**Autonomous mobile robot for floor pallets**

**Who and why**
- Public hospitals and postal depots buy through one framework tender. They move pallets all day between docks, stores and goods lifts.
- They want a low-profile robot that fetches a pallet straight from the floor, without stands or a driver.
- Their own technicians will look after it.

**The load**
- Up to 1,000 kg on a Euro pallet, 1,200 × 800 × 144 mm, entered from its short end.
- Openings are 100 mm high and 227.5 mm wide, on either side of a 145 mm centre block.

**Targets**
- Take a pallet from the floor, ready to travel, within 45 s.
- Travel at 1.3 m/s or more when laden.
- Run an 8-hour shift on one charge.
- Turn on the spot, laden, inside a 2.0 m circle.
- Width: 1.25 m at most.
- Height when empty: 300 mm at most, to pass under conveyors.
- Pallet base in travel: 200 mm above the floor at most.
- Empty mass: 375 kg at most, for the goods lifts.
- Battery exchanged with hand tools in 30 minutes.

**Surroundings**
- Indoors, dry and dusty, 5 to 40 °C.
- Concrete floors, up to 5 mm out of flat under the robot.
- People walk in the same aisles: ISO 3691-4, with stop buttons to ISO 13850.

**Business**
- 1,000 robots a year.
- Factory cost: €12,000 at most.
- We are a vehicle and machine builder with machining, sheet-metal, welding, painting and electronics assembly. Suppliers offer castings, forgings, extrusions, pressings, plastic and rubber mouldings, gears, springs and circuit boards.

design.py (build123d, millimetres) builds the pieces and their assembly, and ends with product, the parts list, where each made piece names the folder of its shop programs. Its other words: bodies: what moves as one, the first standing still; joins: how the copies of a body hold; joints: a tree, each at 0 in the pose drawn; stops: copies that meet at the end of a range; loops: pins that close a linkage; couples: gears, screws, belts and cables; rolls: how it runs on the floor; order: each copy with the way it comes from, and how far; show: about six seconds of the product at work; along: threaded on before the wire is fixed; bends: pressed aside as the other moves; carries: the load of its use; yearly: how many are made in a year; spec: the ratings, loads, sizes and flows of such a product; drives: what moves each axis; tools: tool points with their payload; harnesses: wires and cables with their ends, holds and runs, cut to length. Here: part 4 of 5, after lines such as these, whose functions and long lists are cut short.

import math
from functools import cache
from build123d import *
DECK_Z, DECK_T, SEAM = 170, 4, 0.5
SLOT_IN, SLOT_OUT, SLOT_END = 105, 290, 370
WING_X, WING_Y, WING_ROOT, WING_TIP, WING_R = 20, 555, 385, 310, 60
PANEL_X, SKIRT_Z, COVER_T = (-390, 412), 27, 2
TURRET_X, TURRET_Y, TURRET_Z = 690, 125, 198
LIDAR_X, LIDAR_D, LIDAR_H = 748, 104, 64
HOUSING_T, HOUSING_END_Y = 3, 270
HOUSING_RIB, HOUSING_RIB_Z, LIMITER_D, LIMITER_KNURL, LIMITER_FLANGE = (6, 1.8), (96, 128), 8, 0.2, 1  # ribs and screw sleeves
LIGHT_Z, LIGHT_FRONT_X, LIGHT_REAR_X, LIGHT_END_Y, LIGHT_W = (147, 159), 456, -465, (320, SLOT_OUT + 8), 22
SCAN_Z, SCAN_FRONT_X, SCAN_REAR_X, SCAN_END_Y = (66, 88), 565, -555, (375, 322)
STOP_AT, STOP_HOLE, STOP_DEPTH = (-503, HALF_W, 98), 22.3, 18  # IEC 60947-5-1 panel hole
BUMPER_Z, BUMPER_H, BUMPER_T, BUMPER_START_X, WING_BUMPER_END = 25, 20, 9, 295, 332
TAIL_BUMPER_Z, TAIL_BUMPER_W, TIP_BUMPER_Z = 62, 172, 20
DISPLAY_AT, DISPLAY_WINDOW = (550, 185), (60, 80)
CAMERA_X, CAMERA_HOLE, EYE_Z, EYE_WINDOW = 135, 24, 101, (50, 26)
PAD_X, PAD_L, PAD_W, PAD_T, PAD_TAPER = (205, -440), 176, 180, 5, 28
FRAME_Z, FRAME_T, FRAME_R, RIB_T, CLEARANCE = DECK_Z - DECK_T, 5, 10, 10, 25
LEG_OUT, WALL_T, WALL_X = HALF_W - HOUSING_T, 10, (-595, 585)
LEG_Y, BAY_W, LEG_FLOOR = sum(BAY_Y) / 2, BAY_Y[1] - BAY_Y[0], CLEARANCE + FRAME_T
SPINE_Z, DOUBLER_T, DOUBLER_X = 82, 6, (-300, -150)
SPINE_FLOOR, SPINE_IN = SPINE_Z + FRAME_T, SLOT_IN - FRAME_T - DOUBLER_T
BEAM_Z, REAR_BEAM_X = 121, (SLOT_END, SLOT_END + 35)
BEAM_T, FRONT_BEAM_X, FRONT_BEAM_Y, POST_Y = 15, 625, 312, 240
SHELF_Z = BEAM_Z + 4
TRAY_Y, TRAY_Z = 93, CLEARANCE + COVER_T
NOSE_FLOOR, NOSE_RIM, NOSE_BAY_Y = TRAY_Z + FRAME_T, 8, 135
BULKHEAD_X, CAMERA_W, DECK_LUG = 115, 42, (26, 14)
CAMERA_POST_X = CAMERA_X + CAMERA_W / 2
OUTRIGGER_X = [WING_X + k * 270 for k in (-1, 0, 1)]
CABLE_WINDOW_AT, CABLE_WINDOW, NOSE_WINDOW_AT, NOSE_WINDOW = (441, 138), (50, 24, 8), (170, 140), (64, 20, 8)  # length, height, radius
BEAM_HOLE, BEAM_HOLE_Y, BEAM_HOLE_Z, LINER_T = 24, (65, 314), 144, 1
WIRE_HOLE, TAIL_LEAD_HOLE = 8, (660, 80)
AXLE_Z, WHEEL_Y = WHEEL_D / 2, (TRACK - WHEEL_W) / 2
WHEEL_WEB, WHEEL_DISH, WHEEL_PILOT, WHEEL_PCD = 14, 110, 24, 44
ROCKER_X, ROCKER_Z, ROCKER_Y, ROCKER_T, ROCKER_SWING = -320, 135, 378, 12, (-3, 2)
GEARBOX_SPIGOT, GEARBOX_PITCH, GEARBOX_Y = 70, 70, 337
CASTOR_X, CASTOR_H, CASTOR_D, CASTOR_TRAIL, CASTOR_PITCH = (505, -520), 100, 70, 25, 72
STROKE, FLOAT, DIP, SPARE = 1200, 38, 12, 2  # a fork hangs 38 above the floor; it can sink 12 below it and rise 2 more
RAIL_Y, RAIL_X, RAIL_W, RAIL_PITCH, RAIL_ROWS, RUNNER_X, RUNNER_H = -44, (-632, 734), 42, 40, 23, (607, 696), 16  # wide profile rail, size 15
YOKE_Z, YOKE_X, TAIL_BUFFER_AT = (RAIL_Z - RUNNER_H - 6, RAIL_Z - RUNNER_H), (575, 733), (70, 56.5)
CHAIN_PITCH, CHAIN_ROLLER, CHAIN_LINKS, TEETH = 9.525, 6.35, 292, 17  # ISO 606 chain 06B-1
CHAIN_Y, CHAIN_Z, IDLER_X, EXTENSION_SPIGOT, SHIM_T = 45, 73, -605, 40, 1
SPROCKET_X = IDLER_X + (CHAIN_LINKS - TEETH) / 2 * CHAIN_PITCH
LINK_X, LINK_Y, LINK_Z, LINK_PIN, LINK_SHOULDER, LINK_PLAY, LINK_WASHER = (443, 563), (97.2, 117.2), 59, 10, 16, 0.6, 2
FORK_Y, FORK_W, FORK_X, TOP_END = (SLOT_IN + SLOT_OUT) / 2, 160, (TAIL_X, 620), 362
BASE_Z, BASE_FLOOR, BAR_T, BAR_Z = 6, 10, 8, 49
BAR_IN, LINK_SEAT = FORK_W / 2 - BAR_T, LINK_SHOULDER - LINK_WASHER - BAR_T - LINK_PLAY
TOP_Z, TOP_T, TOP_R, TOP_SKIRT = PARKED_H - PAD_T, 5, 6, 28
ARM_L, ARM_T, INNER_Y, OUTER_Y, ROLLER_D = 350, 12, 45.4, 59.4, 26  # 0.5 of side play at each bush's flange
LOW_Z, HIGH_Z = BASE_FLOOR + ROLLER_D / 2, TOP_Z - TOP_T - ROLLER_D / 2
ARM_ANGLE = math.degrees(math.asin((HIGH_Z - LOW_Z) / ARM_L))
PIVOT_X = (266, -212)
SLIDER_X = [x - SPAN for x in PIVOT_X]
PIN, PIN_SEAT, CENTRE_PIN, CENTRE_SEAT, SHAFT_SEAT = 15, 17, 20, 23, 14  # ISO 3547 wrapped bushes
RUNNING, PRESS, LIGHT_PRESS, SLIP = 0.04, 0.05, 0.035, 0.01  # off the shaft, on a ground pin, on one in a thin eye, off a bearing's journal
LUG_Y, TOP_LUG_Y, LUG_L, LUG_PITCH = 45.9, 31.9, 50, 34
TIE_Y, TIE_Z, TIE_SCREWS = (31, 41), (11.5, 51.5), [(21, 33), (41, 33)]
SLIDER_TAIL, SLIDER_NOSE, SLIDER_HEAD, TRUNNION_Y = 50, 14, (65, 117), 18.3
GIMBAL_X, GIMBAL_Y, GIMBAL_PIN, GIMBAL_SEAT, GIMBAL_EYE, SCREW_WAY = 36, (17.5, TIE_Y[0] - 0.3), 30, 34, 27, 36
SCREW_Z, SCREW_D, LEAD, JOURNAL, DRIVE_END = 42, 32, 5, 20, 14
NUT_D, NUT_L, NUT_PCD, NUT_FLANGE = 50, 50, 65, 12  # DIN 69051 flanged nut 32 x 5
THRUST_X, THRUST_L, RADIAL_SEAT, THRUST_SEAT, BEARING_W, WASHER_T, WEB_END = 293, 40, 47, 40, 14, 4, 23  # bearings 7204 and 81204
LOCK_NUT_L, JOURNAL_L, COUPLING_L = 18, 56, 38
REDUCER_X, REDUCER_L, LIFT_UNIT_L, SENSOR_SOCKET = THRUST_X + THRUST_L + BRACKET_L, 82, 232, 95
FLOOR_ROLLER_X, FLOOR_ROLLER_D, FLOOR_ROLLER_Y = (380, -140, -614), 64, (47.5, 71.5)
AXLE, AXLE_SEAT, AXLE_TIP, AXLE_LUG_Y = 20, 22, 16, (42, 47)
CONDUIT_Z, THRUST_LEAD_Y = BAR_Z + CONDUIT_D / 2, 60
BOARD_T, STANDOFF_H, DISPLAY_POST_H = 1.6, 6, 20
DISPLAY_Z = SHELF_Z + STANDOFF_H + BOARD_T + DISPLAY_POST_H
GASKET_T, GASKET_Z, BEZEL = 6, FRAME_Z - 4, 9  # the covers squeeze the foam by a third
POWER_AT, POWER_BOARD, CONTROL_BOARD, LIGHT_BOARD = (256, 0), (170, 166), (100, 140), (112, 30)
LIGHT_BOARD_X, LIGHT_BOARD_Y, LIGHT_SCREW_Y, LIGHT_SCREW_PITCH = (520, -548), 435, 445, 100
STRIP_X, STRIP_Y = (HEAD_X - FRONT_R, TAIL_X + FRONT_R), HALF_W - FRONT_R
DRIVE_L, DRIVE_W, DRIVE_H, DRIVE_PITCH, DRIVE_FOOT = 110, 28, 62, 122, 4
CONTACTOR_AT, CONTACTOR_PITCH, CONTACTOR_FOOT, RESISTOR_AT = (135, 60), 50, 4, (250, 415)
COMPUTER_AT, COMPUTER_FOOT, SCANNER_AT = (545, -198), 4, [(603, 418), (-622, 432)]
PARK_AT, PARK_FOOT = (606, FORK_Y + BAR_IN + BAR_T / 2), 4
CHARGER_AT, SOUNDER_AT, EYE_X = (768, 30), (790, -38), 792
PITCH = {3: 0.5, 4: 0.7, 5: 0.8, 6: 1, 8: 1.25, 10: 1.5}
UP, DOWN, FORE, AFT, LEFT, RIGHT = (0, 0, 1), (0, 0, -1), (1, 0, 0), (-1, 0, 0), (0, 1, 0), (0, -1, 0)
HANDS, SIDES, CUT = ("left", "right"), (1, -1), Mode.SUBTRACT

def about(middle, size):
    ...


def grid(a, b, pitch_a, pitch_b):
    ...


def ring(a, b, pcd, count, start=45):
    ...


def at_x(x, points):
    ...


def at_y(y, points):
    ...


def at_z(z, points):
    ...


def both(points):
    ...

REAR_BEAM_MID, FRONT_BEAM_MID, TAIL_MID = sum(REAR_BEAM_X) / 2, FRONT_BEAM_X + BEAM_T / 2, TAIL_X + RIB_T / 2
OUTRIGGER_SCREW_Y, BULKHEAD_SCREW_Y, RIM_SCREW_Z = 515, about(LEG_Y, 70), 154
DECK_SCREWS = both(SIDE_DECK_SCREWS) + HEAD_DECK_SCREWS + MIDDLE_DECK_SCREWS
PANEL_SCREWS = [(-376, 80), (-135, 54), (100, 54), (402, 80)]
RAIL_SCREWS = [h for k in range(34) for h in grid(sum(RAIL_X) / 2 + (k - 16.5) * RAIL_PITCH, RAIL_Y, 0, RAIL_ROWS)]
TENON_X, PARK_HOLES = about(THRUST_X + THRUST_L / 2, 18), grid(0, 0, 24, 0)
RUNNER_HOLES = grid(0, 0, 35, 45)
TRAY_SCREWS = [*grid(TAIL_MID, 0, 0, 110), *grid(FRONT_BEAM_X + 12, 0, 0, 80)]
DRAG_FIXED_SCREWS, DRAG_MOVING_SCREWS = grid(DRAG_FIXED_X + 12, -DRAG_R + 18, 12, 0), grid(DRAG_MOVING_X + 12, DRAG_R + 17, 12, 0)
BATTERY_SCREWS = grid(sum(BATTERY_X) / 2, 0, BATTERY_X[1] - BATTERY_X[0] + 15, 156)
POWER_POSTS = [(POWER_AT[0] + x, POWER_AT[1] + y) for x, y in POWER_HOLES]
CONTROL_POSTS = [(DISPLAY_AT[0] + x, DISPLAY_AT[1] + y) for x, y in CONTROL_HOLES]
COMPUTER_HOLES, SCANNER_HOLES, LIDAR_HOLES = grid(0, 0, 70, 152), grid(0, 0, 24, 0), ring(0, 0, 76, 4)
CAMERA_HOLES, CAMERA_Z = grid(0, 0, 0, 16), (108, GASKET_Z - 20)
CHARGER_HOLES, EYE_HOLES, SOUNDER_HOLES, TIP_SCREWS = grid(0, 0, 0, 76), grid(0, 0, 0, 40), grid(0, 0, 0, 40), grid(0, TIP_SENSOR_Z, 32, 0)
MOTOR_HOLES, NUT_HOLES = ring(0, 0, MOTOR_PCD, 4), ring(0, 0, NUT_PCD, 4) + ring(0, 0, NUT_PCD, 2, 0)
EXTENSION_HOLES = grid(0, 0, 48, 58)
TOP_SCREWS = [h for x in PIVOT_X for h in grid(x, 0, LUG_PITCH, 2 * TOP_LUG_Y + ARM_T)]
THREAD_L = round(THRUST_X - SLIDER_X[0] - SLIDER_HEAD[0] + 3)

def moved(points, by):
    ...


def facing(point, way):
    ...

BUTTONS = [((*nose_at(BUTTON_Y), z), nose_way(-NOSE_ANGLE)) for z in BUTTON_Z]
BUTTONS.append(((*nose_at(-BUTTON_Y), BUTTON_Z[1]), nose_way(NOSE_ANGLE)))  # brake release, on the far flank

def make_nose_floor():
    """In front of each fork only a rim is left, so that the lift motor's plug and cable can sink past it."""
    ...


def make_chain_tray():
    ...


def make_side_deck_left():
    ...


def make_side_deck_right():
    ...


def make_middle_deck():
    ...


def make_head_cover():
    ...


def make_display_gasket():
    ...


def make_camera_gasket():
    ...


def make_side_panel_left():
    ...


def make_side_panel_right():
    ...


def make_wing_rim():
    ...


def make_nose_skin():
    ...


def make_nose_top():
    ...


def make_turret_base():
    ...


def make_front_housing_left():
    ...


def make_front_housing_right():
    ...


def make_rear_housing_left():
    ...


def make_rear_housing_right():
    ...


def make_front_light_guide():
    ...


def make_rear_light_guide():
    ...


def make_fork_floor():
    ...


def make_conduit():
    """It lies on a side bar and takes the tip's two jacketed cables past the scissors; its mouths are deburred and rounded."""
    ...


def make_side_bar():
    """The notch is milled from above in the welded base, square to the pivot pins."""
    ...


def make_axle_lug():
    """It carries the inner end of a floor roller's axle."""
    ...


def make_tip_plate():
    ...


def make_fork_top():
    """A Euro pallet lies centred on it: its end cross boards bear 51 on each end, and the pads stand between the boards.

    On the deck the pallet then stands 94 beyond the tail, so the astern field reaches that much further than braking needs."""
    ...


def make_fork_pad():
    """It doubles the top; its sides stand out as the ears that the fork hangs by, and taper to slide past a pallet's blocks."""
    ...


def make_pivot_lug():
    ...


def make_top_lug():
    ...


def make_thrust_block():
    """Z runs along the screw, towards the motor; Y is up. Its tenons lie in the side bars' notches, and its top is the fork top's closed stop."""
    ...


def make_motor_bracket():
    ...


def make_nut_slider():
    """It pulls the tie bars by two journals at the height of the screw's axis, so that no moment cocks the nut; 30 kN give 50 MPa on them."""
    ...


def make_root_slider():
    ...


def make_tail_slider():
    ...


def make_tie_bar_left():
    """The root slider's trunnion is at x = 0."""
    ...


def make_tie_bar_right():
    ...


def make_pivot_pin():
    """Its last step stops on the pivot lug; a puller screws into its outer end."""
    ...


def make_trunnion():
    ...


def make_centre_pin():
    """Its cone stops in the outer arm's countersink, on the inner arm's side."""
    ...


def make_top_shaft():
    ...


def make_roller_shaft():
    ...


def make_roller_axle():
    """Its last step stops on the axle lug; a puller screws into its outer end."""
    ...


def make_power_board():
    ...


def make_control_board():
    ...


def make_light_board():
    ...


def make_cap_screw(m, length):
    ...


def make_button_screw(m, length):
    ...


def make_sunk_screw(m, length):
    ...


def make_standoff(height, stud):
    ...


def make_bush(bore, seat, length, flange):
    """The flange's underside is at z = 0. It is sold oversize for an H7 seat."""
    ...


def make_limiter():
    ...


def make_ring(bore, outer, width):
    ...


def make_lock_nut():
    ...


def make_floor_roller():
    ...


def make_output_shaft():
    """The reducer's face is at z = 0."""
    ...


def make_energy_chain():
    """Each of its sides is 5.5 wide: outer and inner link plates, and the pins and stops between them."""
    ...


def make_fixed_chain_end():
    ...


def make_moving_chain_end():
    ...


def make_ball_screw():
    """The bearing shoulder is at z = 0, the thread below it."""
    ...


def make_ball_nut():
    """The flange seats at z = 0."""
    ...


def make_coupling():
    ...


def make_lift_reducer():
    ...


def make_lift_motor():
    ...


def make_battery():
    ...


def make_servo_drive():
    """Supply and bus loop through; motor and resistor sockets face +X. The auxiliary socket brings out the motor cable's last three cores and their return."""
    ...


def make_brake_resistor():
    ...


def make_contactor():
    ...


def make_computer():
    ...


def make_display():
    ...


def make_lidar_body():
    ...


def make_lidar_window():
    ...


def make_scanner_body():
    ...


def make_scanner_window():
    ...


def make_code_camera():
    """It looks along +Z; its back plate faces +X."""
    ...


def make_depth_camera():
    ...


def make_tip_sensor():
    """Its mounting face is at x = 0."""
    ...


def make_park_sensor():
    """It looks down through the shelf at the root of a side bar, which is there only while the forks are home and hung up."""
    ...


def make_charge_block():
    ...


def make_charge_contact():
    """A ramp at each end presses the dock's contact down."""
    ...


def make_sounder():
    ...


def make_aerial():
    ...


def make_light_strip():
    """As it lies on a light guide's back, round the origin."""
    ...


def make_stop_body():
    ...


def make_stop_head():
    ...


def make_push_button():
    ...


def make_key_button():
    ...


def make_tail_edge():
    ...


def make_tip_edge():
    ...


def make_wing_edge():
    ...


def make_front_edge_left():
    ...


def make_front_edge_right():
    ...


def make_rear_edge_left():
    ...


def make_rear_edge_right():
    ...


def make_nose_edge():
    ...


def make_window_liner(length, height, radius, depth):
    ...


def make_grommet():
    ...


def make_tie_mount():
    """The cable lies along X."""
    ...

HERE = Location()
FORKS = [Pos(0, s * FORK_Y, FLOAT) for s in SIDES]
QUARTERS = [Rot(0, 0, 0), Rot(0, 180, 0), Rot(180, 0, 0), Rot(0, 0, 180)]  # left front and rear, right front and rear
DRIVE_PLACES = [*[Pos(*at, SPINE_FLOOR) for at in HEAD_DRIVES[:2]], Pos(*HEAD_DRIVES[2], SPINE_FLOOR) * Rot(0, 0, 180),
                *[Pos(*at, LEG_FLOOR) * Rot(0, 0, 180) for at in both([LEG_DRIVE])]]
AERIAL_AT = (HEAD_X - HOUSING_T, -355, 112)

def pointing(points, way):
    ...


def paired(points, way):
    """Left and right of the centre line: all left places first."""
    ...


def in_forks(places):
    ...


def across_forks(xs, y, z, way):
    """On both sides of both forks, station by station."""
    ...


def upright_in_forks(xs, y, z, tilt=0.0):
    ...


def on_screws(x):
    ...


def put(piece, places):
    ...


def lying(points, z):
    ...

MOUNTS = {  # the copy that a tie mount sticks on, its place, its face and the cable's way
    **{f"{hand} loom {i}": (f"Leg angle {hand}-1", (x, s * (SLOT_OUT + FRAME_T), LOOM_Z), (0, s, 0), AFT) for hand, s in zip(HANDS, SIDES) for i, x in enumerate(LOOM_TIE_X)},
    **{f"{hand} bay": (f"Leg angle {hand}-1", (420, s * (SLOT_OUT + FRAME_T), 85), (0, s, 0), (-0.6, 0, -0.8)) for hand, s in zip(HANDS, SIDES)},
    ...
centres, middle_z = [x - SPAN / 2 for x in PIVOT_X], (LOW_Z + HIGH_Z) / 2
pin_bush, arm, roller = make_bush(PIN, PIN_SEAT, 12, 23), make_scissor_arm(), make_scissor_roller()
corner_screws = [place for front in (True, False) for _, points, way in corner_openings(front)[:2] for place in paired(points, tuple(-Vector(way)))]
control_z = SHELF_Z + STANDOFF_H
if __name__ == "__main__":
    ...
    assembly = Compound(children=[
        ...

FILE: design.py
        HERE * make_energy_chain(),  # Energy chain-1
        HERE * make_fixed_chain_end(),  # Fixed chain end-1
        HERE * make_moving_chain_end(),  # Moving chain end-1
        *put(make_sunk_screw(4, 16), pointing(at_z(YOKE_Z[1], DRAG_MOVING_SCREWS), UP)),  # Moving end screw
        *put(make_button_screw(4, 10), pointing(at_z(CLEARANCE, DRAG_FIXED_SCREWS), DOWN)),  # Fixed end screw
        HERE * make_chain_tray(),  # Chain tray-1
        *put(make_button_screw(5, 8), pointing(at_z(CLEARANCE, TRAY_SCREWS), DOWN)),  # Tray screw

        *put(make_fork_floor(), FORKS),  # Fork floor
        *put(make_side_bar(), upright_in_forks([0], BAR_IN + BAR_T / 2, 0)),  # Side bar
        *put(make_tip_plate(), FORKS),  # Tip plate
        *put(make_conduit(), in_forks([Pos(0, 0, CONDUIT_Z)])),  # Conduit
        *put(make_pivot_lug(), upright_in_forks(PIVOT_X, LUG_Y + ARM_T / 2, LOW_Z)),  # Pivot lug
        *put(make_thrust_block(), on_screws(THRUST_X)),  # Thrust block
        *put(make_cap_screw(4, 25), upright_in_forks(TENON_X, BAR_IN + BAR_T / 2, BAR_Z)),  # Tenon screw
        *put(make_floor_roller(), across_forks(FLOOR_ROLLER_X, FLOOR_ROLLER_Y[0], FLOOR_ROLLER_D / 2, LEFT)),  # Floor roller
        *put(make_roller_axle(), across_forks(FLOOR_ROLLER_X, FORK_W / 2, FLOOR_ROLLER_D / 2, RIGHT)),  # Roller axle
        *put(make_axle_lug(), upright_in_forks(FLOOR_ROLLER_X, sum(AXLE_LUG_Y) / 2, FLOOR_ROLLER_D / 2)),  # Axle lug
        *put(make_nut_slider(), in_forks([Pos(SLIDER_X[0], 0, 0)])),  # Nut slider
        *put(make_ring(GIMBAL_PIN, GIMBAL_SEAT + PRESS, TIE_Y[1] - TIE_Y[0]), across_forks([SLIDER_X[0] + GIMBAL_X], TIE_Y[0], SCREW_Z, LEFT)),  # Gimbal bush
        *put(make_root_slider(), in_forks([Pos(SLIDER_X[0], 0, 0)])),  # Root slider
        *put(make_tail_slider(), in_forks([Pos(SLIDER_X[1], 0, 0)])),  # Tail slider
        *put(make_tie_bar_left(), in_forks([Pos(SLIDER_X[0], TIE_Y[0], 0)])),  # Tie bar left
        *put(make_tie_bar_right(), in_forks([Pos(SLIDER_X[0], -TIE_Y[0], 0)])),  # Tie bar right
        *put(make_sunk_screw(8, 20), in_forks(paired([(u, TIE_Y[1], z) for x, z in TIE_SCREWS for u in (SLIDER_X[0] - x, SLIDER_X[1] + x)], LEFT))),  # Tie screw
        *put(make_trunnion(), across_forks(SLIDER_X, TRUNNION_Y, LOW_Z, LEFT)),  # Trunnion
        *put(arm, upright_in_forks(SLIDER_X, INNER_Y + ARM_T / 2, LOW_Z, -ARM_ANGLE)),  # Scissor arm
        *put(arm, upright_in_forks(PIVOT_X, OUTER_Y + ARM_T / 2, LOW_Z, 180 + ARM_ANGLE)),  # Scissor arm
        *put(pin_bush, across_forks(SLIDER_X, INNER_Y, LOW_Z, RIGHT) + across_forks(PIVOT_X, OUTER_Y, LOW_Z, RIGHT)),  # Foot bush
        *put(make_bush(CENTRE_PIN, CENTRE_SEAT, 11.5, 30), across_forks(centres, INNER_Y + ARM_T, middle_z, LEFT)),  # Centre bush
        *put(make_centre_pin(), across_forks(centres, OUTER_Y + ARM_T, middle_z, RIGHT)),  # Centre pin
        *put(make_pivot_pin(), across_forks(PIVOT_X, FORK_W / 2, LOW_Z, RIGHT)),  # Pivot pin
        *put(roller, across_forks(SLIDER_X, OUTER_Y, LOW_Z, LEFT) + across_forks(SLIDER_X, LUG_Y, HIGH_Z, LEFT)),  # Scissor roller
        *put(pin_bush, across_forks(SLIDER_X, OUTER_Y, LOW_Z, RIGHT) + across_forks(SLIDER_X, LUG_Y + ARM_T, HIGH_Z, LEFT)),  # Roller bush
        *put(make_roller_shaft(), in_forks(pointing([(x, OUTER_Y + ARM_T, HIGH_Z) for x in SLIDER_X], RIGHT))),  # Roller shaft
        *put(make_top_shaft(), in_forks(pointing([(x, INNER_Y + ARM_T, HIGH_Z) for x in PIVOT_X], RIGHT))),  # Top shaft
        *put(make_top_lug(), upright_in_forks(PIVOT_X, TOP_LUG_Y + ARM_T / 2, HIGH_Z)),  # Top lug
        *put(pin_bush, across_forks(PIVOT_X, TOP_LUG_Y + ARM_T, HIGH_Z, LEFT)),  # Lug bush
        *put(make_fork_top(), FORKS),  # Fork top
        *put(make_fork_pad(), in_forks([Pos(x, 0, TOP_Z) for x in PAD_X])),  # Fork pad
        *put(make_sunk_screw(5, 12), in_forks(pointing(at_z(TOP_Z, TOP_SCREWS), UP))),  # Top screw
        *put(make_ball_screw(), on_screws(THRUST_X)),  # Ball screw
        *put(make_ball_nut(), on_screws(SLIDER_X[0] + SLIDER_HEAD[1])),  # Ball nut
        *put(make_cap_screw(8, 25), in_forks(pointing(at_x(SLIDER_X[0] + SLIDER_HEAD[1] + NUT_FLANGE, moved(NUT_HOLES, (0, SCREW_Z))), FORE))),  # Flange screw
        *put(make_ring(31.1, RADIAL_SEAT, BEARING_W), on_screws(THRUST_X)),  # Radial bearing outer ring
        *put(make_ring(JOURNAL, 31, BEARING_W), on_screws(THRUST_X)),  # Radial bearing inner ring
        *put(make_ring(JOURNAL + 2, THRUST_SEAT, WASHER_T), on_screws(THRUST_X + WEB_END)),  # Thrust bearing seat
        *put(make_ring(JOURNAL, THRUST_SEAT, BEARING_W - WASHER_T), on_screws(THRUST_X + WEB_END + WASHER_T)),  # Thrust bearing rollers
        *put(make_lock_nut(), on_screws(THRUST_X + WEB_END + BEARING_W)),  # Lock nut
        *put(make_coupling(), on_screws(THRUST_X + JOURNAL_L)),  # Coupling
        *put(make_motor_bracket(), on_screws(THRUST_X + THRUST_L)),  # Motor bracket
        *put(make_lift_reducer(), on_screws(REDUCER_X)),  # Lift reducer
        *put(make_lift_motor(), on_screws(REDUCER_X)),  # Lift motor
        *put(make_output_shaft(), on_screws(REDUCER_X)),  # Lift shaft
        *put(make_cap_screw(5, 80), in_forks(pointing([(REDUCER_X + 8, y, SCREW_Z + z) for y, z in MOTOR_HOLES], FORE))),  # Reducer screw
        *put(make_tip_sensor(), in_forks([Pos(FORK_X[0] + TOP_T, 0, 0)])),  # Tip sensor
        *put(make_sunk_screw(4, 12), in_forks(pointing(at_x(FORK_X[0], TIP_SCREWS), AFT))),  # Tip screw

        *put(make_tip_edge(), FORKS),  # Tip safety edge

        Pos(0, 0, SPINE_FLOOR) * make_battery(),  # Battery-1
        *put(make_button_screw(5, 8), lying(BATTERY_SCREWS, SPINE_FLOOR + 3)),  # Battery screw
        Pos(*CONTACTOR_AT, SPINE_FLOOR) * make_contactor(),  # Contactor-1
        *put(make_servo_drive(), DRIVE_PLACES),  # Servo drive
        *put(make_brake_resistor(), lying(both([RESISTOR_AT]), LEG_FLOOR)),  # Brake resistor
        Pos(*COMPUTER_AT, SHELF_Z) * make_computer(),  # Computer-1
        Pos(*PARK_AT, SHELF_Z) * make_park_sensor(),  # Park sensor-1
        Pos(*CHARGER_AT, NOSE_FLOOR) * make_charge_block(),  # Charge block-1
        *put(make_charge_contact(), lying(grid(*CHARGER_AT, 0, 34), TRAY_Z)),  # Charge contact
        Pos(*SOUNDER_AT, NOSE_FLOOR) * make_sounder(),  # Sounder-1
        *put(make_cap_screw(4, 8), [place * Pos(x, 0, DRIVE_FOOT) for place in DRIVE_PLACES + lying(both([RESISTOR_AT]), LEG_FLOOR) for x in about(0, DRIVE_PITCH)]),  # Foot screw
        *put(make_cap_screw(4, 8), lying(grid(*CONTACTOR_AT, 0, CONTACTOR_PITCH), SPINE_FLOOR + CONTACTOR_FOOT) + lying(moved(COMPUTER_HOLES, COMPUTER_AT), SHELF_Z + COMPUTER_FOOT)),  # Foot screw
        *put(make_cap_screw(4, 8), lying(moved(CHARGER_HOLES, CHARGER_AT) + moved(SOUNDER_HOLES, SOUNDER_AT), NOSE_FLOOR + 3)),  # Foot screw
        *put(make_cap_screw(4, 8), lying(moved(PARK_HOLES, PARK_AT), SHELF_Z + PARK_FOOT)),  # Foot screw
        *put(make_standoff(STANDOFF_H, 4), lying(POWER_POSTS, SPINE_FLOOR) + lying(CONTROL_POSTS, SHELF_Z)),  # Board standoff
        Pos(*POWER_AT, SPINE_FLOOR + STANDOFF_H) * make_power_board(),  # Power board-1
        Pos(*DISPLAY_AT, control_z) * make_control_board(),  # Control board-1
        *put(make_standoff(DISPLAY_POST_H, 6), lying(CONTROL_POSTS, control_z + BOARD_T)),  # Display standoff
        Pos(*DISPLAY_AT, DISPLAY_Z) * make_display(),  # Display-1
        *put(make_button_screw(3, 6), lying(POWER_POSTS, SPINE_FLOOR + STANDOFF_H + BOARD_T) + lying(CONTROL_POSTS, DISPLAY_Z + BOARD_T)),  # Board screw
        *put(make_code_camera(), [Pos(CAMERA_X, 0, z) * Rot(turn, 0, 0) for z, turn in zip(CAMERA_Z, (180, 0))]),  # Code camera
        Pos(*DISPLAY_AT, GASKET_Z) * make_display_gasket(),  # Display gasket-1
        Pos(CAMERA_X, 0, GASKET_Z) * make_camera_gasket(),  # Camera gasket-1
        Pos(EYE_X, 0, SPINE_FLOOR) * make_depth_camera(),  # Depth camera-1
        *put(make_scanner_body(), lying(both(SCANNER_AT), LEG_FLOOR)),  # Corner scanner
        *put(make_scanner_window(), lying(both(SCANNER_AT), SCAN_Z[0])),  # Corner scanner window
        *put(make_button_screw(4, 10), pointing([(CAMERA_POST_X + FRAME_T, y, z) for z in CAMERA_Z for _, y in CAMERA_HOLES], FORE)),  # Sensor screw
        *put(make_button_screw(4, 10), pointing(at_z(SPINE_Z, moved(EYE_HOLES, (EYE_X, 0))), DOWN)),  # Sensor screw
        *put(make_button_screw(4, 10), paired([(*h, CLEARANCE) for at in SCANNER_AT for h in moved(SCANNER_HOLES, at)], DOWN)),  # Sensor screw
        *put(make_tie_mount(), [Location(Plane(at, x_dir=way, z_dir=face)) for _, at, face, way in MOUNTS.values()]),  # Tie mount

        *put(make_window_liner(*CABLE_WINDOW, FRAME_T), lying(both([(CABLE_WINDOW_AT[0], SLOT_OUT + FRAME_T / 2)]), CABLE_WINDOW_AT[1])),  # Wall liner
        *put(make_window_liner(*CABLE_WINDOW, SLOT_IN - SPINE_IN), lying(both([(CABLE_WINDOW_AT[0], (SLOT_IN + SPINE_IN) / 2)]), CABLE_WINDOW_AT[1])),  # Spine liner
        *put(make_window_liner(*NOSE_WINDOW, BEAM_T), [Pos(FRONT_BEAM_MID, s * NOSE_WINDOW_AT[0], NOSE_WINDOW_AT[1]) * Rot(0, 0, 90) for s in SIDES]),  # Nose liner
        *put(make_ring(BEAM_HOLE - 2 * LINER_T, BEAM_HOLE, REAR_BEAM_X[1] - SLOT_END), paired([(SLOT_END, y, BEAM_HOLE_Z) for y in BEAM_HOLE_Y], FORE)),  # Beam liner
        Pos(*TAIL_LEAD_HOLE, SPINE_Z) * make_grommet(),  # Grommet-1

        HERE * make_nose_skin(),  # Nose skin-1
        HERE * make_nose_top(),  # Nose top-1
        HERE * make_nose_floor(),  # Nose floor-1
        HERE * make_turret_base(),  # Turret base-1
        Pos(LIDAR_X, 0, TURRET_Z) * make_lidar_body(),  # Navigation scanner-1
        Pos(LIDAR_X, 0, TURRET_Z) * make_lidar_window(),  # Navigation scanner window-1
        *put(make_button_screw(5, 8), pointing(at_z(TURRET_Z - COVER_T, moved(LIDAR_HOLES, (LIDAR_X, 0))), DOWN)),  # Turret screw
        facing(*BUTTONS[0]) * make_push_button(),  # Power button-1
        facing(*BUTTONS[1]) * make_push_button(),  # Reset button-1
        facing(*BUTTONS[2]) * make_key_button(),  # Release button-1
        facing(*BUTTONS[0]) * Pos(0, 0, -COVER_T - 4) * make_ring(16, 21, 4),  # Power button nut-1
        facing(*BUTTONS[1]) * Pos(0, 0, -COVER_T - 4) * make_ring(16, 21, 4),  # Reset button nut-1
        facing(*BUTTONS[2]) * Pos(0, 0, -COVER_T - 4) * make_ring(16, 21, 4),  # Release button nut-1
        HERE * make_front_housing_left(),  # Front housing left-1
        HERE * make_front_housing_right(),  # Front housing right-1
        HERE * make_rear_housing_left(),  # Rear housing left-1
        HERE * make_rear_housing_right(),  # Rear housing right-1
        *put(make_limiter(), corner_screws),  # Corner sleeve
        *put(make_button_screw(5, 16), [place * Pos(0, 0, LIMITER_FLANGE) for place in corner_screws]),  # Corner screw
        *put(make_front_light_guide(), [Pos(0, 0, sum(LIGHT_Z) / 2) * Rot(turn, 0, 0) for turn in (0, 180)]),  # Front light guide
        *put(make_rear_light_guide(), [Pos(0, 0, sum(LIGHT_Z) / 2) * Rot(turn, 0, 0) for turn in (0, 180)]),  # Rear light guide
        *put(make_light_strip(), [place * turn for place, turn in zip(lying(both([(x, STRIP_Y) for x in STRIP_X]), sum(LIGHT_Z) / 2), QUARTERS)]),  # Light strip
        *put(make_light_board(), [Pos(x, s * LIGHT_BOARD_Y, LIGHT_Z[0] - BOARD_T) * Rot(0, 0, 90 - s * 90) for s in SIDES for x in LIGHT_BOARD_X]),  # Light board
        *put(make_button_screw(3, 10), paired([(*h, LIGHT_Z[0] - BOARD_T) for x in LIGHT_BOARD_X for h in grid(x, LIGHT_SCREW_Y, LIGHT_SCREW_PITCH, 0)], DOWN)),  # Light screw
        *put(make_stop_body(), paired([STOP_AT], LEFT)),  # Emergency stop body
        *put(make_stop_head(), paired([STOP_AT], LEFT)),  # Emergency stop head
        *put(make_ring(22, 29, 6), [place * Pos(0, 0, HOUSING_T) for place in paired([STOP_AT], RIGHT)]),  # Emergency stop nut
        Pos(AERIAL_AT) * make_aerial(),  # Aerial-1
        HERE * make_side_panel_left(),  # Side panel left-1
        HERE * make_side_panel_right(),  # Side panel right-1
        *put(make_wing_rim(), [Pos(WING_X, 0, 0) * Rot(0, 0, turn) for turn in (0, 180)]),  # Wing rim
        *put(make_button_screw(5, 8), paired(at_y(LEG_OUT + COVER_T, PANEL_SCREWS) + [(x, WING_Y, RIM_SCREW_Z) for x in OUTRIGGER_X], LEFT)),  # Panel screw
        HERE * make_front_edge_left(),  # Front safety edge left-1
        HERE * make_front_edge_right(),  # Front safety edge right-1
        HERE * make_rear_edge_left(),  # Rear safety edge left-1
        HERE * make_rear_edge_right(),  # Rear safety edge right-1
        HERE * make_nose_edge(),  # Nose safety edge-1
        *put(make_wing_edge(), [Pos(WING_X, 0, 0) * Rot(0, 0, turn) for turn in (0, 180)]),  # Wing safety edge
        HERE * make_tail_edge(),  # Tail safety edge-1
        HERE * make_side_deck_left(),  # Side deck left-1
        HERE * make_side_deck_right(),  # Side deck right-1
        HERE * make_middle_deck(),  # Middle deck-1
        HERE * make_head_cover(),  # Head cover-1
        *put(make_sunk_screw(5, 12), lying(DECK_SCREWS, DECK_Z)),  # Deck screw
    ])


# Pieces

# 42CrMo4 is bought quenched and tempered, flat bar bright drawn. Screws are class 10.9 or better, set in metal with medium thread locker;
# those that pass through plastic have a dry locking patch.
S355, DC01, WEAR, ALLOY, ALUMINIUM, ACETAL = "structural steel S355", "steel DC01", "wear steel 450 HB", "alloy steel 42CrMo4", "aluminium 6061-T6", "acetal (POM)"
BLUE, FRAME_BLUE, DECK_BLUE = "#4268c0 paint", "#2c3f8c paint", "#7480b8 paint"


def made(material, finish, *names):
    return {name: {"folder": name.lower().replace(" ", "_"), "material": material, "finish": finish} for name in names}


def standard(size, *names):
    return {name: {"bought": size} for name in names}


def unit(what, material, finish, grams, threads=(), **more):
    return {"bought": what, "material": material, "finish": finish, "grams": grams, **({"threads": threads} if threads else {}), **more}


def threads(d, points, way, length, male=False, pitch=None):
    return [{"male": male, "d": d, "pitch": pitch or PITCH[d], "from": p, "to": tuple(Vector(p) + Vector(way) * length)} for p in points]


def handed(*names):
    return [f"{name} {hand}" for name in names for hand in HANDS]


WHEEL_UNIT = "wheel servo gearmotor 48 V 750 W, 2.39 N m, 3000 rpm, brake 4 N m, safety encoder with a second, separately fed track, right-angle reducer 15:1, flange output 6 kN"
LIFT_UNIT = "servo gearmotor 48 V 600 W, 1.91 N m, 3000 rpm, brake 2 N m, absolute encoder, cable and sensor sockets, two-stage planetary reducer 20:1 for 44 N m, 70 peak"
EXTENSION_UNIT = "servo gearmotor 48 V 400 W, 1.27 N m, 3000 rpm, brake, absolute encoder, right-angle reducer 20:1"
BALL_SCREW, RAIL = f"ball screw and nut 32 x 5, thread {THREAD_L} long, six circuits, 82 kN static", f"wide profile rail 42 x 9.5 and two long carriages 15, sealed, {RAIL_X[1] - RAIL_X[0]} long, 8.9 kN, 13.4 static"
CASTOR, THRUST_BEARING = "low twin-wheel swivel castor 70, polyurethane, 400 kg", "cylindrical roller thrust bearing 81204, 20 x 40 x 14"
ANGULAR_BEARING, FIELD = "sealed angular contact ball bearing 7204 B, 20 x 47 x 14", "two self-tested field outputs (OSSD), four fields chosen by two antivalent pairs of NPN inputs"
LIDAR, SCANNER = f"navigation laser scanner 360 degrees, 24 V 8 W, Ethernet, {FIELD}", f"obstacle laser scanner 24 V 2 W, CAN, {FIELD}"
STOP = "short-body one-piece emergency stop switch for a 22 mm hole, with yellow collar and lead, 2 NC 24 V 3 A"
BUTTON = {"Power button": "latching square push switch 16 mm, 1 NO, 60 V, with leads", "Reset button": "square push button 16 mm, 1 NO, 24 V, with leads",
          "Release button": "flush key-operated button 16 mm, spring return, 1 NO, 24 V 3 A, with leads"}
CHARGER = "charging collector, two poles, 60 V 30 A"
DRAG_CHAIN = "energy chain, 13 wide x 22 high inside, 24 x 28 outside, pitch 32, radius 75, with end brackets and cable clamps"
LINED = "mild steel strip with sintered bronze and PTFE lining"
WOVEN = "steel strip with woven PTFE fabric lining"  # the scissors' feet turn under 45 MPa, 68 with the load 100 to one side
ORIGIN = [(0, 0, 0)]

pieces = {
    **made(S355, FRAME_BLUE, "Middle channel", "Rail bar", "Home lug", *handed("Leg angle"), "Leg wall", "Rear beam", "Front beam", "Tail plate", "Control shelf", "Computer shelf",
           "Camera post", "Bulkhead", "Leg web", "Tail rib", "Outrigger", "Castor seat", "Deck lug", "Spine doubler", "Buffer seat"),
    **made("high-strength steel S700MC", FRAME_BLUE, "Fork top"),  # S355 would be dented by the scissor rollers with the load 100 to one side
    **made(S355, "black paint", "Tail post", "Rocker plate", "Rocker hub", "Rocker pad", "Rocker gusset", "Conduit", "Side bar", "Tip plate", "Pivot lug", "Axle lug"),
    **made(S355, DECK_BLUE, "Fork pad", *handed("Side deck"), "Middle deck", "Head cover"),
    **made(WEAR, "black paint", "Fork floor"),
    **made(ACETAL, "black plastic", "Chain keeper", "Fork guide", "Mouth guide"),
    **made(ACETAL, "#2c3f8c plastic", "Top guide"),
    **made(S355, "zinc steel", "Yoke", "Dog spacer", "Top lug", "Pin keeper"),
    **made("steel C45", "blackened steel", "Hanger", "Chain dog", "Tensioner", "Root slider", "Tail slider", *handed("Link block", "Tie bar")),
    **made(ALLOY, "blackened steel", "Thrust block", "Nut slider", "Scissor arm", "Rocker pin", "Roller axle", "Trunnion", "Centre pin", "Pivot pin", "Roller shaft", "Top shaft"),
    **made("bearing steel 100Cr6", "ground steel", "Scissor roller"),
    **made(DC01, BLUE, "Nose skin", "Nose top", "Turret base", *handed("Side panel"), "Wing rim"),
    **made(S355, BLUE, "Nose floor"),
    **made("galvanised steel DX51D", "zinc steel", "Chain tray"),
    **made(ALUMINIUM, "aluminium", "Wheel hub", "Motor bracket"),
    **made("TPU", "#2a2a2c plastic", "Tyre"),
    **made("ABS", "#161c1a plastic", *handed("Front housing", "Rear housing")),
    **made("acrylic", "#b9ffd5 plastic", "Front light guide", "Rear light guide"),
    **made("foam", "black rubber", "Display gasket", "Camera gasket"),
    **made("FR4", "green", "Power board", "Control board", "Light board"),
    **standard("ISO10642 M5x12", "Deck screw", "Top screw", "Dog screw", "Extension screw"), **standard("ISO10642 M4x10", "Yoke screw"),
    **standard("ISO10642 M4x16", "Moving end screw"), **standard("ISO4762 M8x16", "Link screw"), **standard("ISO10642 M5x16", "Hanger screw", "Guide screw", "Ramp screw"),
    **standard("ISO10642 M4x12", "Tip screw"), **standard("ISO10642 M5x25", "Glide screw", "Mouth screw"),
    **standard("ISO10642 M6x25", "Jack screw"), **standard("ISO10642 M8x20", "Tie screw"), **standard("ISO4026 M4x8", "Set screw"),
    **standard("ISO7380 M3x6", "Board screw"), **standard("ISO7380 M3x10", "Light screw"), **standard("ISO7380 M4x10", "Sensor screw", "Fixed end screw"),
    **standard("ISO7380 M5x8", "Tray screw", "Battery screw", "Turret screw", "Panel screw"),
    **standard("ISO7380 M5x10", "Keeper screw"), **standard("ISO7380 M5x16", "Post screw", "Corner screw"), **standard("ISO7380 M8x25", "Gearbox screw"),
    **standard("ISO4762 M4x8", "Foot screw"), **standard("ISO4762 M4x12", "Rail screw"), **standard("ISO4762 M4x25", "Tenon screw"), **standard("ISO4762 M5x80", "Reducer screw"),
    **standard("ISO4762 M8x20", "Castor screw"), **standard("ISO4762 M8x25", "Wheel screw", "Flange screw"),
    "Radial bearing outer ring": unit(ANGULAR_BEARING, "bearing steel", "ground steel", 75),  # it also takes the push of a hanging fork, 8 kN at most
    "Radial bearing inner ring": unit(ANGULAR_BEARING, "bearing steel", "ground steel", 35),
    "Idler screw": unit("shoulder screw ISO 7379 12 x 16, M10", "steel", "blackened steel", 40, threads(10, [(0, 0, -16)], DOWN, 16, True)),
    "Idler shim": unit("hardened shim ring 10 x 22 x 1", "spring steel", "blackened steel", 2.4),
    "Link pin": unit(f"shoulder screw ISO 7379 10 x {LINK_SHOULDER}, M8", "steel", "blackened steel", 24, threads(8, [(0, 0, -LINK_SHOULDER)], DOWN, 13, True)),
    "Link washer": unit(f"hardened ground shim washer 10 x 16 x {LINK_WASHER}, from a set of 1 to 2.4 in steps of 0.2", "spring steel", "ground steel", 1.9),
    "Corner sleeve": unit("knurled compression limiter for M5, for a hole 8 x 3, flange 12 x 1", "steel", "blackened steel", 1.3),
    "Board standoff": unit("male-female hexagon standoff M3 x 6 + 4", "brass", "brass", 1.3,
                           threads(3, ORIGIN, DOWN, 4, True) + threads(3, [(0, 0, STANDOFF_H)], DOWN, 5.2)),
    "Display standoff": unit("male-female hexagon standoff M3 x 20 + 6", "brass", "brass", 4.4,
                             threads(3, ORIGIN, DOWN, 6, True) + threads(3, [(0, 0, DISPLAY_POST_H)], DOWN, 5.2)),
    **{name: unit("flanged composite bush 15 x 17 x 12, flange 23", LINED, "tin-plated steel", 5.9) for name in ("Roller bush", "Lug bush")},
    "Foot bush": unit("flanged high-load bush 15 x 17 x 12, flange 23, 140 MPa swinging", WOVEN, "zinc steel", 5.5),
    "Centre bush": unit("flanged high-load bush 20 x 23 x 11.5, flange 30, 140 MPa swinging", WOVEN, "zinc steel", 12),
    "Gimbal bush": unit("wrapped solid bronze bush 30 x 34 x 10, CuSn8, with filled grease pockets", "phosphor bronze", "bronze", 17),
    "Rocker bush": unit("flanged composite bush 25 x 28 x 21.5, flange 35", LINED, "tin-plated steel", 24),
    "Buffer": unit("rubber stop buffer 20 x 15, stud M6 x 6", "rubber", "black rubber", 10, threads(6, ORIGIN, DOWN, 6, True)),
    "Wheel reducer": unit(WHEEL_UNIT, "steel", "grey paint", 3600, threads(8, at_z(0, grid(0, 0, GEARBOX_PITCH, GEARBOX_PITCH)), DOWN, 16)),
    "Wheel motor": unit(WHEEL_UNIT, "aluminium", "black paint", 3800),
    "Wheel flange": unit(WHEEL_UNIT, "steel", "bright steel", 900, threads(8, at_z(WHEEL_Y - ROCKER_Y, ring(0, 0, WHEEL_PCD, 6, 0)), DOWN, 15)),
    "Castor plate": unit(CASTOR, "steel", "zinc steel", 700, threads(8, at_z(CASTOR_H, grid(0, 0, CASTOR_PITCH, CASTOR_PITCH)), DOWN, 10)),
    "Castor fork": unit(CASTOR, "steel", "zinc steel", 650),
    "Castor wheels": unit(CASTOR, "steel with polyurethane tread", "#d9822b plastic", 650),
    "Floor roller": unit("load wheel 64 x 24, cast polyamide, bore 20, two sealed ball bearings, 350 kg", "steel with PA6 tread", "#e4dfc8 plastic", 190),
    "Rail": unit(RAIL, "bearing steel", "ground steel", 3900),
    "Runner": unit(RAIL, "bearing steel", "ground steel", 215, threads(4, at_z(-RUNNER_H, RUNNER_HOLES), UP, 4.5)),
    "Extension reducer": unit(EXTENSION_UNIT, "steel", "grey paint", 1700, threads(5, at_z(0, EXTENSION_HOLES), UP, 9)),
    "Extension motor": unit(EXTENSION_UNIT, "aluminium", "black paint", 1600),
    "Extension shaft": unit(EXTENSION_UNIT, "steel", "bright steel", 60),
    "Drive sprocket": unit("sprocket 06B-1, 17 teeth, bore 14, keyway 5", "steel", "blackened steel", 160, threads(4, [(18, 0, 6)], AFT, 9)),
    "Idler sprocket": unit("idler sprocket 06B-1, 17 teeth, sealed ball bearing, bore 12", "steel", "blackened steel", 130),
    "Roller chain": unit(f"roller chain 06B-1, simplex, {CHAIN_LINKS} pitches", "steel", "grey steel", 1140),
    "Energy chain": unit(DRAG_CHAIN, "PA6", "black plastic", 270, flexible=True),  # rigid links on hinges, which the moving end rolls along the tray
    "Fixed chain end": unit(DRAG_CHAIN, "PA6", "black plastic", 14, threads(4, at_z(TRAY_Z, DRAG_FIXED_SCREWS), UP, 10)),
    "Moving chain end": unit(DRAG_CHAIN, "PA6", "black plastic", 16, threads(4, at_z(YOKE_Z[0], DRAG_MOVING_SCREWS), DOWN, 10)),
    "Ball screw": unit(BALL_SCREW, "bearing steel", "bright steel", 2070,
                       threads(SCREW_D, [(0, 0, -3)], DOWN, THREAD_L - 3, True, LEAD) + threads(JOURNAL, [(0, 0, JOURNAL_L)], DOWN, LOCK_NUT_L + 2, True, 1)),
    "Ball nut": unit(BALL_SCREW, "bearing steel", "grey steel", 710, threads(SCREW_D, [(0, 0, NUT_FLANGE)], DOWN, NUT_L + NUT_FLANGE, pitch=LEAD)),
    "Thrust bearing seat": unit(THRUST_BEARING, "bearing steel", "ground steel", 25),
    "Thrust bearing rollers": unit(THRUST_BEARING, "bearing steel", "ground steel", 55),
    "Lock nut": unit("precision lock nut KMT 4, M20 x 1, 40 x 18, 90 kN axial", "steel", "blackened steel", 120, threads(JOURNAL, ORIGIN, UP, LOCK_NUT_L, pitch=1)),
    "Coupling": unit("keyed shaft coupling 14 x 14, 34 x 38, 60 N m", "steel", "blackened steel", 210),
    "Lift reducer": unit(LIFT_UNIT, "steel", "grey paint", 1100),
    "Lift motor": unit(LIFT_UNIT, "aluminium", "black paint", 2100),
    "Lift shaft": unit(LIFT_UNIT, "steel", "bright steel", 60),
    "Tip sensor": unit("photoelectric distance sensor 24 V 0.5 W, PNP switching output, with lead", "aluminium", "black plastic", 35, threads(4, at_x(0, TIP_SCREWS), FORE, 8)),
    "Battery": unit("LiFePO4 battery pack 51.2 V 40 Ah, 40 A and 80 A for 10 s, with BMS protection, thermistors, slow 50 A fuse, on/off input, "
                    "separate 25 A charging port, isolator for both ports, handles and leads", "steel", "dark grey paint", 20000),
    "Contactor": unit("sealed DC contactor 100 A, coil 24 V 5 W with leads, M5 studs", "PA6-GF30", "black plastic", 190),
    "Servo drive": unit("servo drive 48 V 18 A, 40 A peak, CANopen, safe torque off, brake output, chopper and auxiliary socket", "aluminium", "dark grey paint", 320),
    "Brake resistor": unit("aluminium-housed braking resistor 5 ohm 100 W, with leads", "aluminium", "aluminium", 190),
    "Computer": unit("fanless navigation computer 24 V 15 W with Wi-Fi radio and inertial unit", "aluminium", "black paint", 650),
    "Display": unit("3.5 inch display module 5 V 1 W, serial", "glass", "#dcdcea plastic", 110),
    "Park sensor": unit("inductive safety sensor 24 V 0.5 W, flush, 4 mm, two self-tested outputs (OSSD), with lead", "PBT-GF30", "black plastic", 18),
    "Charge block": unit(CHARGER, "PA6-GF30", "black plastic", 90),
    "Charge contact": unit(CHARGER, "copper", "copper", 52),
    "Sounder": unit("warning sounder 24 V 0.5 W, with leads", "ABS", "black plastic", 20),
    "Code camera": unit("code reading camera, lens and ring light behind one window of 22, USB 5 V 2 W, with lead", "aluminium", "black paint", 50, threads(4, [(CAMERA_W / 2, y, 0) for _, y in CAMERA_HOLES], AFT, 8)),
    "Depth camera": unit("depth camera USB 5 V 2.5 W, with lead", "aluminium", "black paint", 80, threads(4, at_z(0, EYE_HOLES), UP, 8)),
    "Corner scanner": unit(SCANNER, "aluminium", "black paint", 90, threads(4, at_z(0, SCANNER_HOLES), UP, 8)),
    "Corner scanner window": unit(SCANNER, "PC", "#8a6428 plastic", 20),
    "Navigation scanner": unit(LIDAR, "aluminium", "black paint", 650, threads(5, at_z(0, LIDAR_HOLES), UP, 7.5)),
    "Navigation scanner window": unit(LIDAR, "PC", "#123c38 plastic", 150),
    **{name: unit(what, "PA6", "#1c2450 plastic", 9, threads(16, ORIGIN, DOWN, 10, True, 1)) for name, what in BUTTON.items()},
    **{f"{name} nut": unit(what, "PA6", "black plastic", 1, threads(16, ORIGIN, UP, 4, pitch=1)) for name, what in BUTTON.items()},
    "Emergency stop body": unit(STOP, "PA6", "#e6c233 plastic", 40, threads(22, ORIGIN, DOWN, 14, True, 1.5)),
    "Emergency stop head": unit(STOP, "PA6", "red plastic", 9),
    "Emergency stop nut": unit(STOP, "PA6", "grey plastic", 4, threads(22, ORIGIN, UP, 6, pitch=1.5)),
    "Grommet": unit("flanged cable bush for an 8 mm hole, bore 6", "rubber EPDM", "black rubber", 0.3),
    **{f"{name} liner": unit(f"self-adhesive edge protection strip {width} x 1, cut to length", "rubber EPDM", "black rubber", grams)
       for name, width, grams in (("Wall", 5, 0.8), ("Spine", 11, 1.7), ("Nose", 15, 2.7), ("Beam", 35, 3))},
    "Aerial": unit("self-adhesive Wi-Fi aerial with coaxial lead", "ABS", "black plastic", 8),
    "Light strip": unit("flexible green LED strip 24 V 2 W, 10 x 265, clear adhesive face, with leads", "silicone", "#b9ffd5 plastic", 7),
    **{name: unit(f"self-adhesive safety switching edge 20 x {BUMPER_T}, {length} long, with 8.2 kohm end resistor and lead", "rubber EPDM", "black rubber", round(0.2 * length))
       for names, length in ((handed("Front safety edge"), 520), (handed("Rear safety edge"), 430), (["Nose safety edge"], 640), (["Wing safety edge"], 690),
                             (["Tail safety edge"], TAIL_BUMPER_W), (["Tip safety edge"], FORK_W)) for name in names},
    "Tie mount": unit("self-adhesive cable tie mount 16 x 10", "PA6", "black plastic", 0.7),
}


# Bodies, joints and order of assembly

def nth(name, count, k=0):
    """The k-th set of so many copies."""
    return [f"{name}-{k * count + i + 1}" for i in range(count)]


def each(k, *names):
    return [f"{name}-{k + 1}" for name in names]


def mount(name):
    return f"Tie mount-{list(MOUNTS).index(name) + 1}"


def join(how, copies, others):
    return [[copy, others[k * len(others) // len(copies)], how] for k, copy in enumerate(copies)]


def joint(name, kind, on, at, axis, copies, **more):
    bodies[name] = copies
    joints.append({"name": name, "type": kind, "on": on, "moves": name, "at": at, "axis": axis, **more})


def step(copies, way=None, travel=200):
    copies = [copies] if isinstance(copies, str) else copies
    return {"put": copies, "from": tuple(way), "travel": travel} if way else {"put": copies}


def from_both_sides(copies, travel):
    return [step(copies[::2], LEFT, travel), step(copies[1::2], RIGHT, travel)]


def group(name, *steps):
    order.append({"group": name, "steps": list(steps)})
    return "@" + name


def bushed(copy, *fittings):
    """A piece with what is pressed into it, as (copy, side that it comes from)."""
    joins.extend([fitting, copy, "press"] for fitting, _ in fittings)
    return group("bushed " + copy.lower(), step(copy), *[step(fitting, way, 40) for fitting, way in fittings])


bodies, joints, joins, loops, couples, stops, drives, order = {"chassis": ["Middle channel-1"]}, [], [], [], [], [], [], []
legs, walls, spine, doublers = each(0, *handed("Leg angle")), nth("Leg wall", 2), ["Middle channel-1"], nth("Spine doubler", 2)
mount_steps = {}
for name, (host, _, face, _) in MOUNTS.items():
    mount_steps.setdefault(host, []).append(step(mount(name), face, 12))
    joins.append([mount(name), host, "glue"])

# The frame is MIG welded in a jig; its threads, bores and rail seat are cut afterwards
joins += join("weld", each(0, "Rail bar", "Home lug", "Rear beam", "Front beam", "Tail plate", "Control shelf", "Computer shelf", "Camera post") + doublers + nth("Deck lug", 4)[1::2], spine)
joins += join("weld", doublers * 2, each(0, "Rear beam", "Front beam")) + join("weld", nth("Deck lug", 4)[::2], doublers)
shelves = each(0, "Control shelf", "Computer shelf")
for welded in (["Rear beam-1"] * 2, nth("Leg web", 2), nth("Bulkhead", 2), nth("Castor seat", 2), nth("Buffer seat", 4)):
    joins += join("weld", welded, legs) + join("weld", welded, walls)
for welded in (walls, shelves, ["Front beam-1"] * 2, nth("Tail rib", 2)):
    joins += join("weld", welded, legs)
joins += join("weld", nth("Outrigger", 6), walls) + join("weld", shelves + nth("Leg web", 2), ["Rear beam-1"]) + join("weld", shelves, ["Front beam-1"])
order += [step(spine), step(each(0, "Rail bar", "Home lug"), DOWN), step(["Camera post-1"] + doublers, UP), step("Rear beam-1", UP), step(nth("Leg web", 2), DOWN), step(legs, DOWN), step(walls, DOWN),
          step("Front beam-1", FORE), step("Tail plate-1", AFT),
          step(shelves + nth("Bulkhead", 2) + nth("Tail rib", 2) + nth("Castor seat", 2) + nth("Buffer seat", 4) + nth("Outrigger", 6) + nth("Deck lug", 4), UP),
          step(nth("Tail post", 2) + nth("Buffer", 4) + nth("Hanger", 8) + nth("Top guide", 8), UP), step(nth("Post screw", 4), DOWN),
          *[step(nth("Hanger screw", 4, k) + nth("Ramp screw", 4, k), way, 30) for k, way in enumerate((LEFT, RIGHT, RIGHT, LEFT))],
          step("Buffer-5", FORE, 30), step("Buffer-6", AFT, 30), step("Grommet-1", UP, 20),
          step(nth("Fork guide", 6) + nth("Mouth guide", 2), DOWN), step(nth("Guide screw", 6), RIGHT, 30), step(nth("Guide screw", 6, 1), LEFT, 30),
          step(nth("Mouth screw", 4), FORE, 40)]

# Extension: 1.27 N m x 20 x 0.92 on a pitch radius of 25.9 gives 900 N.
# While the forks carry the pallet the chassis is empty, and its tyres slip at 190 N m of yaw: 2.1 kN on a carriage
joint("extension", "slide", "chassis", (sum(RUNNER_X) / 2, RAIL_Y, SPINE_Z - 10), AFT,
      each(0, "Yoke", "Dog spacer", "Chain dog", "Moving chain end", *handed("Link block")) + nth("Runner", 2) + nth("Yoke screw", 8) + nth("Dog screw", 2)
      + nth("Link pin", 4) + nth("Link washer", 4) + nth("Link screw", 6) + nth("Moving end screw", 2), range=[0, STROKE])
joint("drive sprocket", "hinge", "chassis", (SPROCKET_X, CHAIN_Y, CHAIN_Z), DOWN, each(0, "Drive sprocket", "Extension shaft", "Set screw"))
joint("idler sprocket", "hinge", "chassis", (IDLER_X, CHAIN_Y, CHAIN_Z), DOWN, ["Idler sprocket-1"])
couples += [{"follows": "drive sprocket", "drive": "extension", "ratio": 360 / (TEETH * CHAIN_PITCH), "between": ["Drive sprocket-1", "Chain dog-1"], "belt": "Roller chain-1"},
            {"follows": "idler sprocket", "drive": "drive sprocket", "ratio": 1, "between": ["Idler sprocket-1", "Drive sprocket-1"], "belt": "Roller chain-1"}]
stops += [{"joint": "extension", "at": 0, "between": ["Dog spacer-1", "Buffer-6"]}, {"joint": "extension", "at": STROKE, "between": ["Yoke-1", "Buffer-5"]}]
drives.append({"joint": "extension", "by": each(0, "Extension reducer", "Extension shaft"), "rated": 900, "peak": 2200, "speed": 250, "brake": True})
joins.append(["Dog spacer-1", "Yoke-1", "weld"])
yoke = group("yoke", step("Yoke-1"), step("Dog spacer-1", UP), step("Chain dog-1", UP), step(nth("Dog screw", 2), UP),
             step(each(0, "Energy chain", "Fixed chain end", "Moving chain end"), DOWN), step(nth("Moving end screw", 2), UP))
order += [{"put": each(0, "Extension reducer", "Extension motor", "Extension shaft"), "path": [[56, 0, 0], [0, 6, 0], [250, 0, 0]]},
          step(nth("Extension screw", 4), DOWN, 20), {"put": ["Drive sprocket-1"], "path": [[0, 0, -20], [150, 0, 0]]}, step("Set screw-1", RIGHT, 20),
          step(["Rail-1"] + nth("Runner", 2), DOWN), step(nth("Rail screw", len(RAIL_SCREWS))[:-8], DOWN),
          {**step(nth("Rail screw", len(RAIL_SCREWS))[-8:], DOWN), "aside": {runner: [-200, 0, 0] for runner in nth("Runner", 2)}},
          {"put": ["Tensioner-1"], "path": [[0, 0, 150]]}, step("Jack screw-1", AFT), step("Idler shim-1", DOWN), step("Idler sprocket-1", DOWN), step("Idler screw-1", DOWN),
          {"put": ["Roller chain-1"], "in_place": "wound"},  # laid round both sprockets and closed with a connecting link, its clip uppermost
          step(nth("Chain keeper", 3), DOWN), step(nth("Glide screw", 9), DOWN),
          {"put": [yoke], "path": [[0, -10, 0], [0, 0, -100]]}, step(nth("Yoke screw", 8), DOWN, 15)]
fork_steps, buffered = [], []
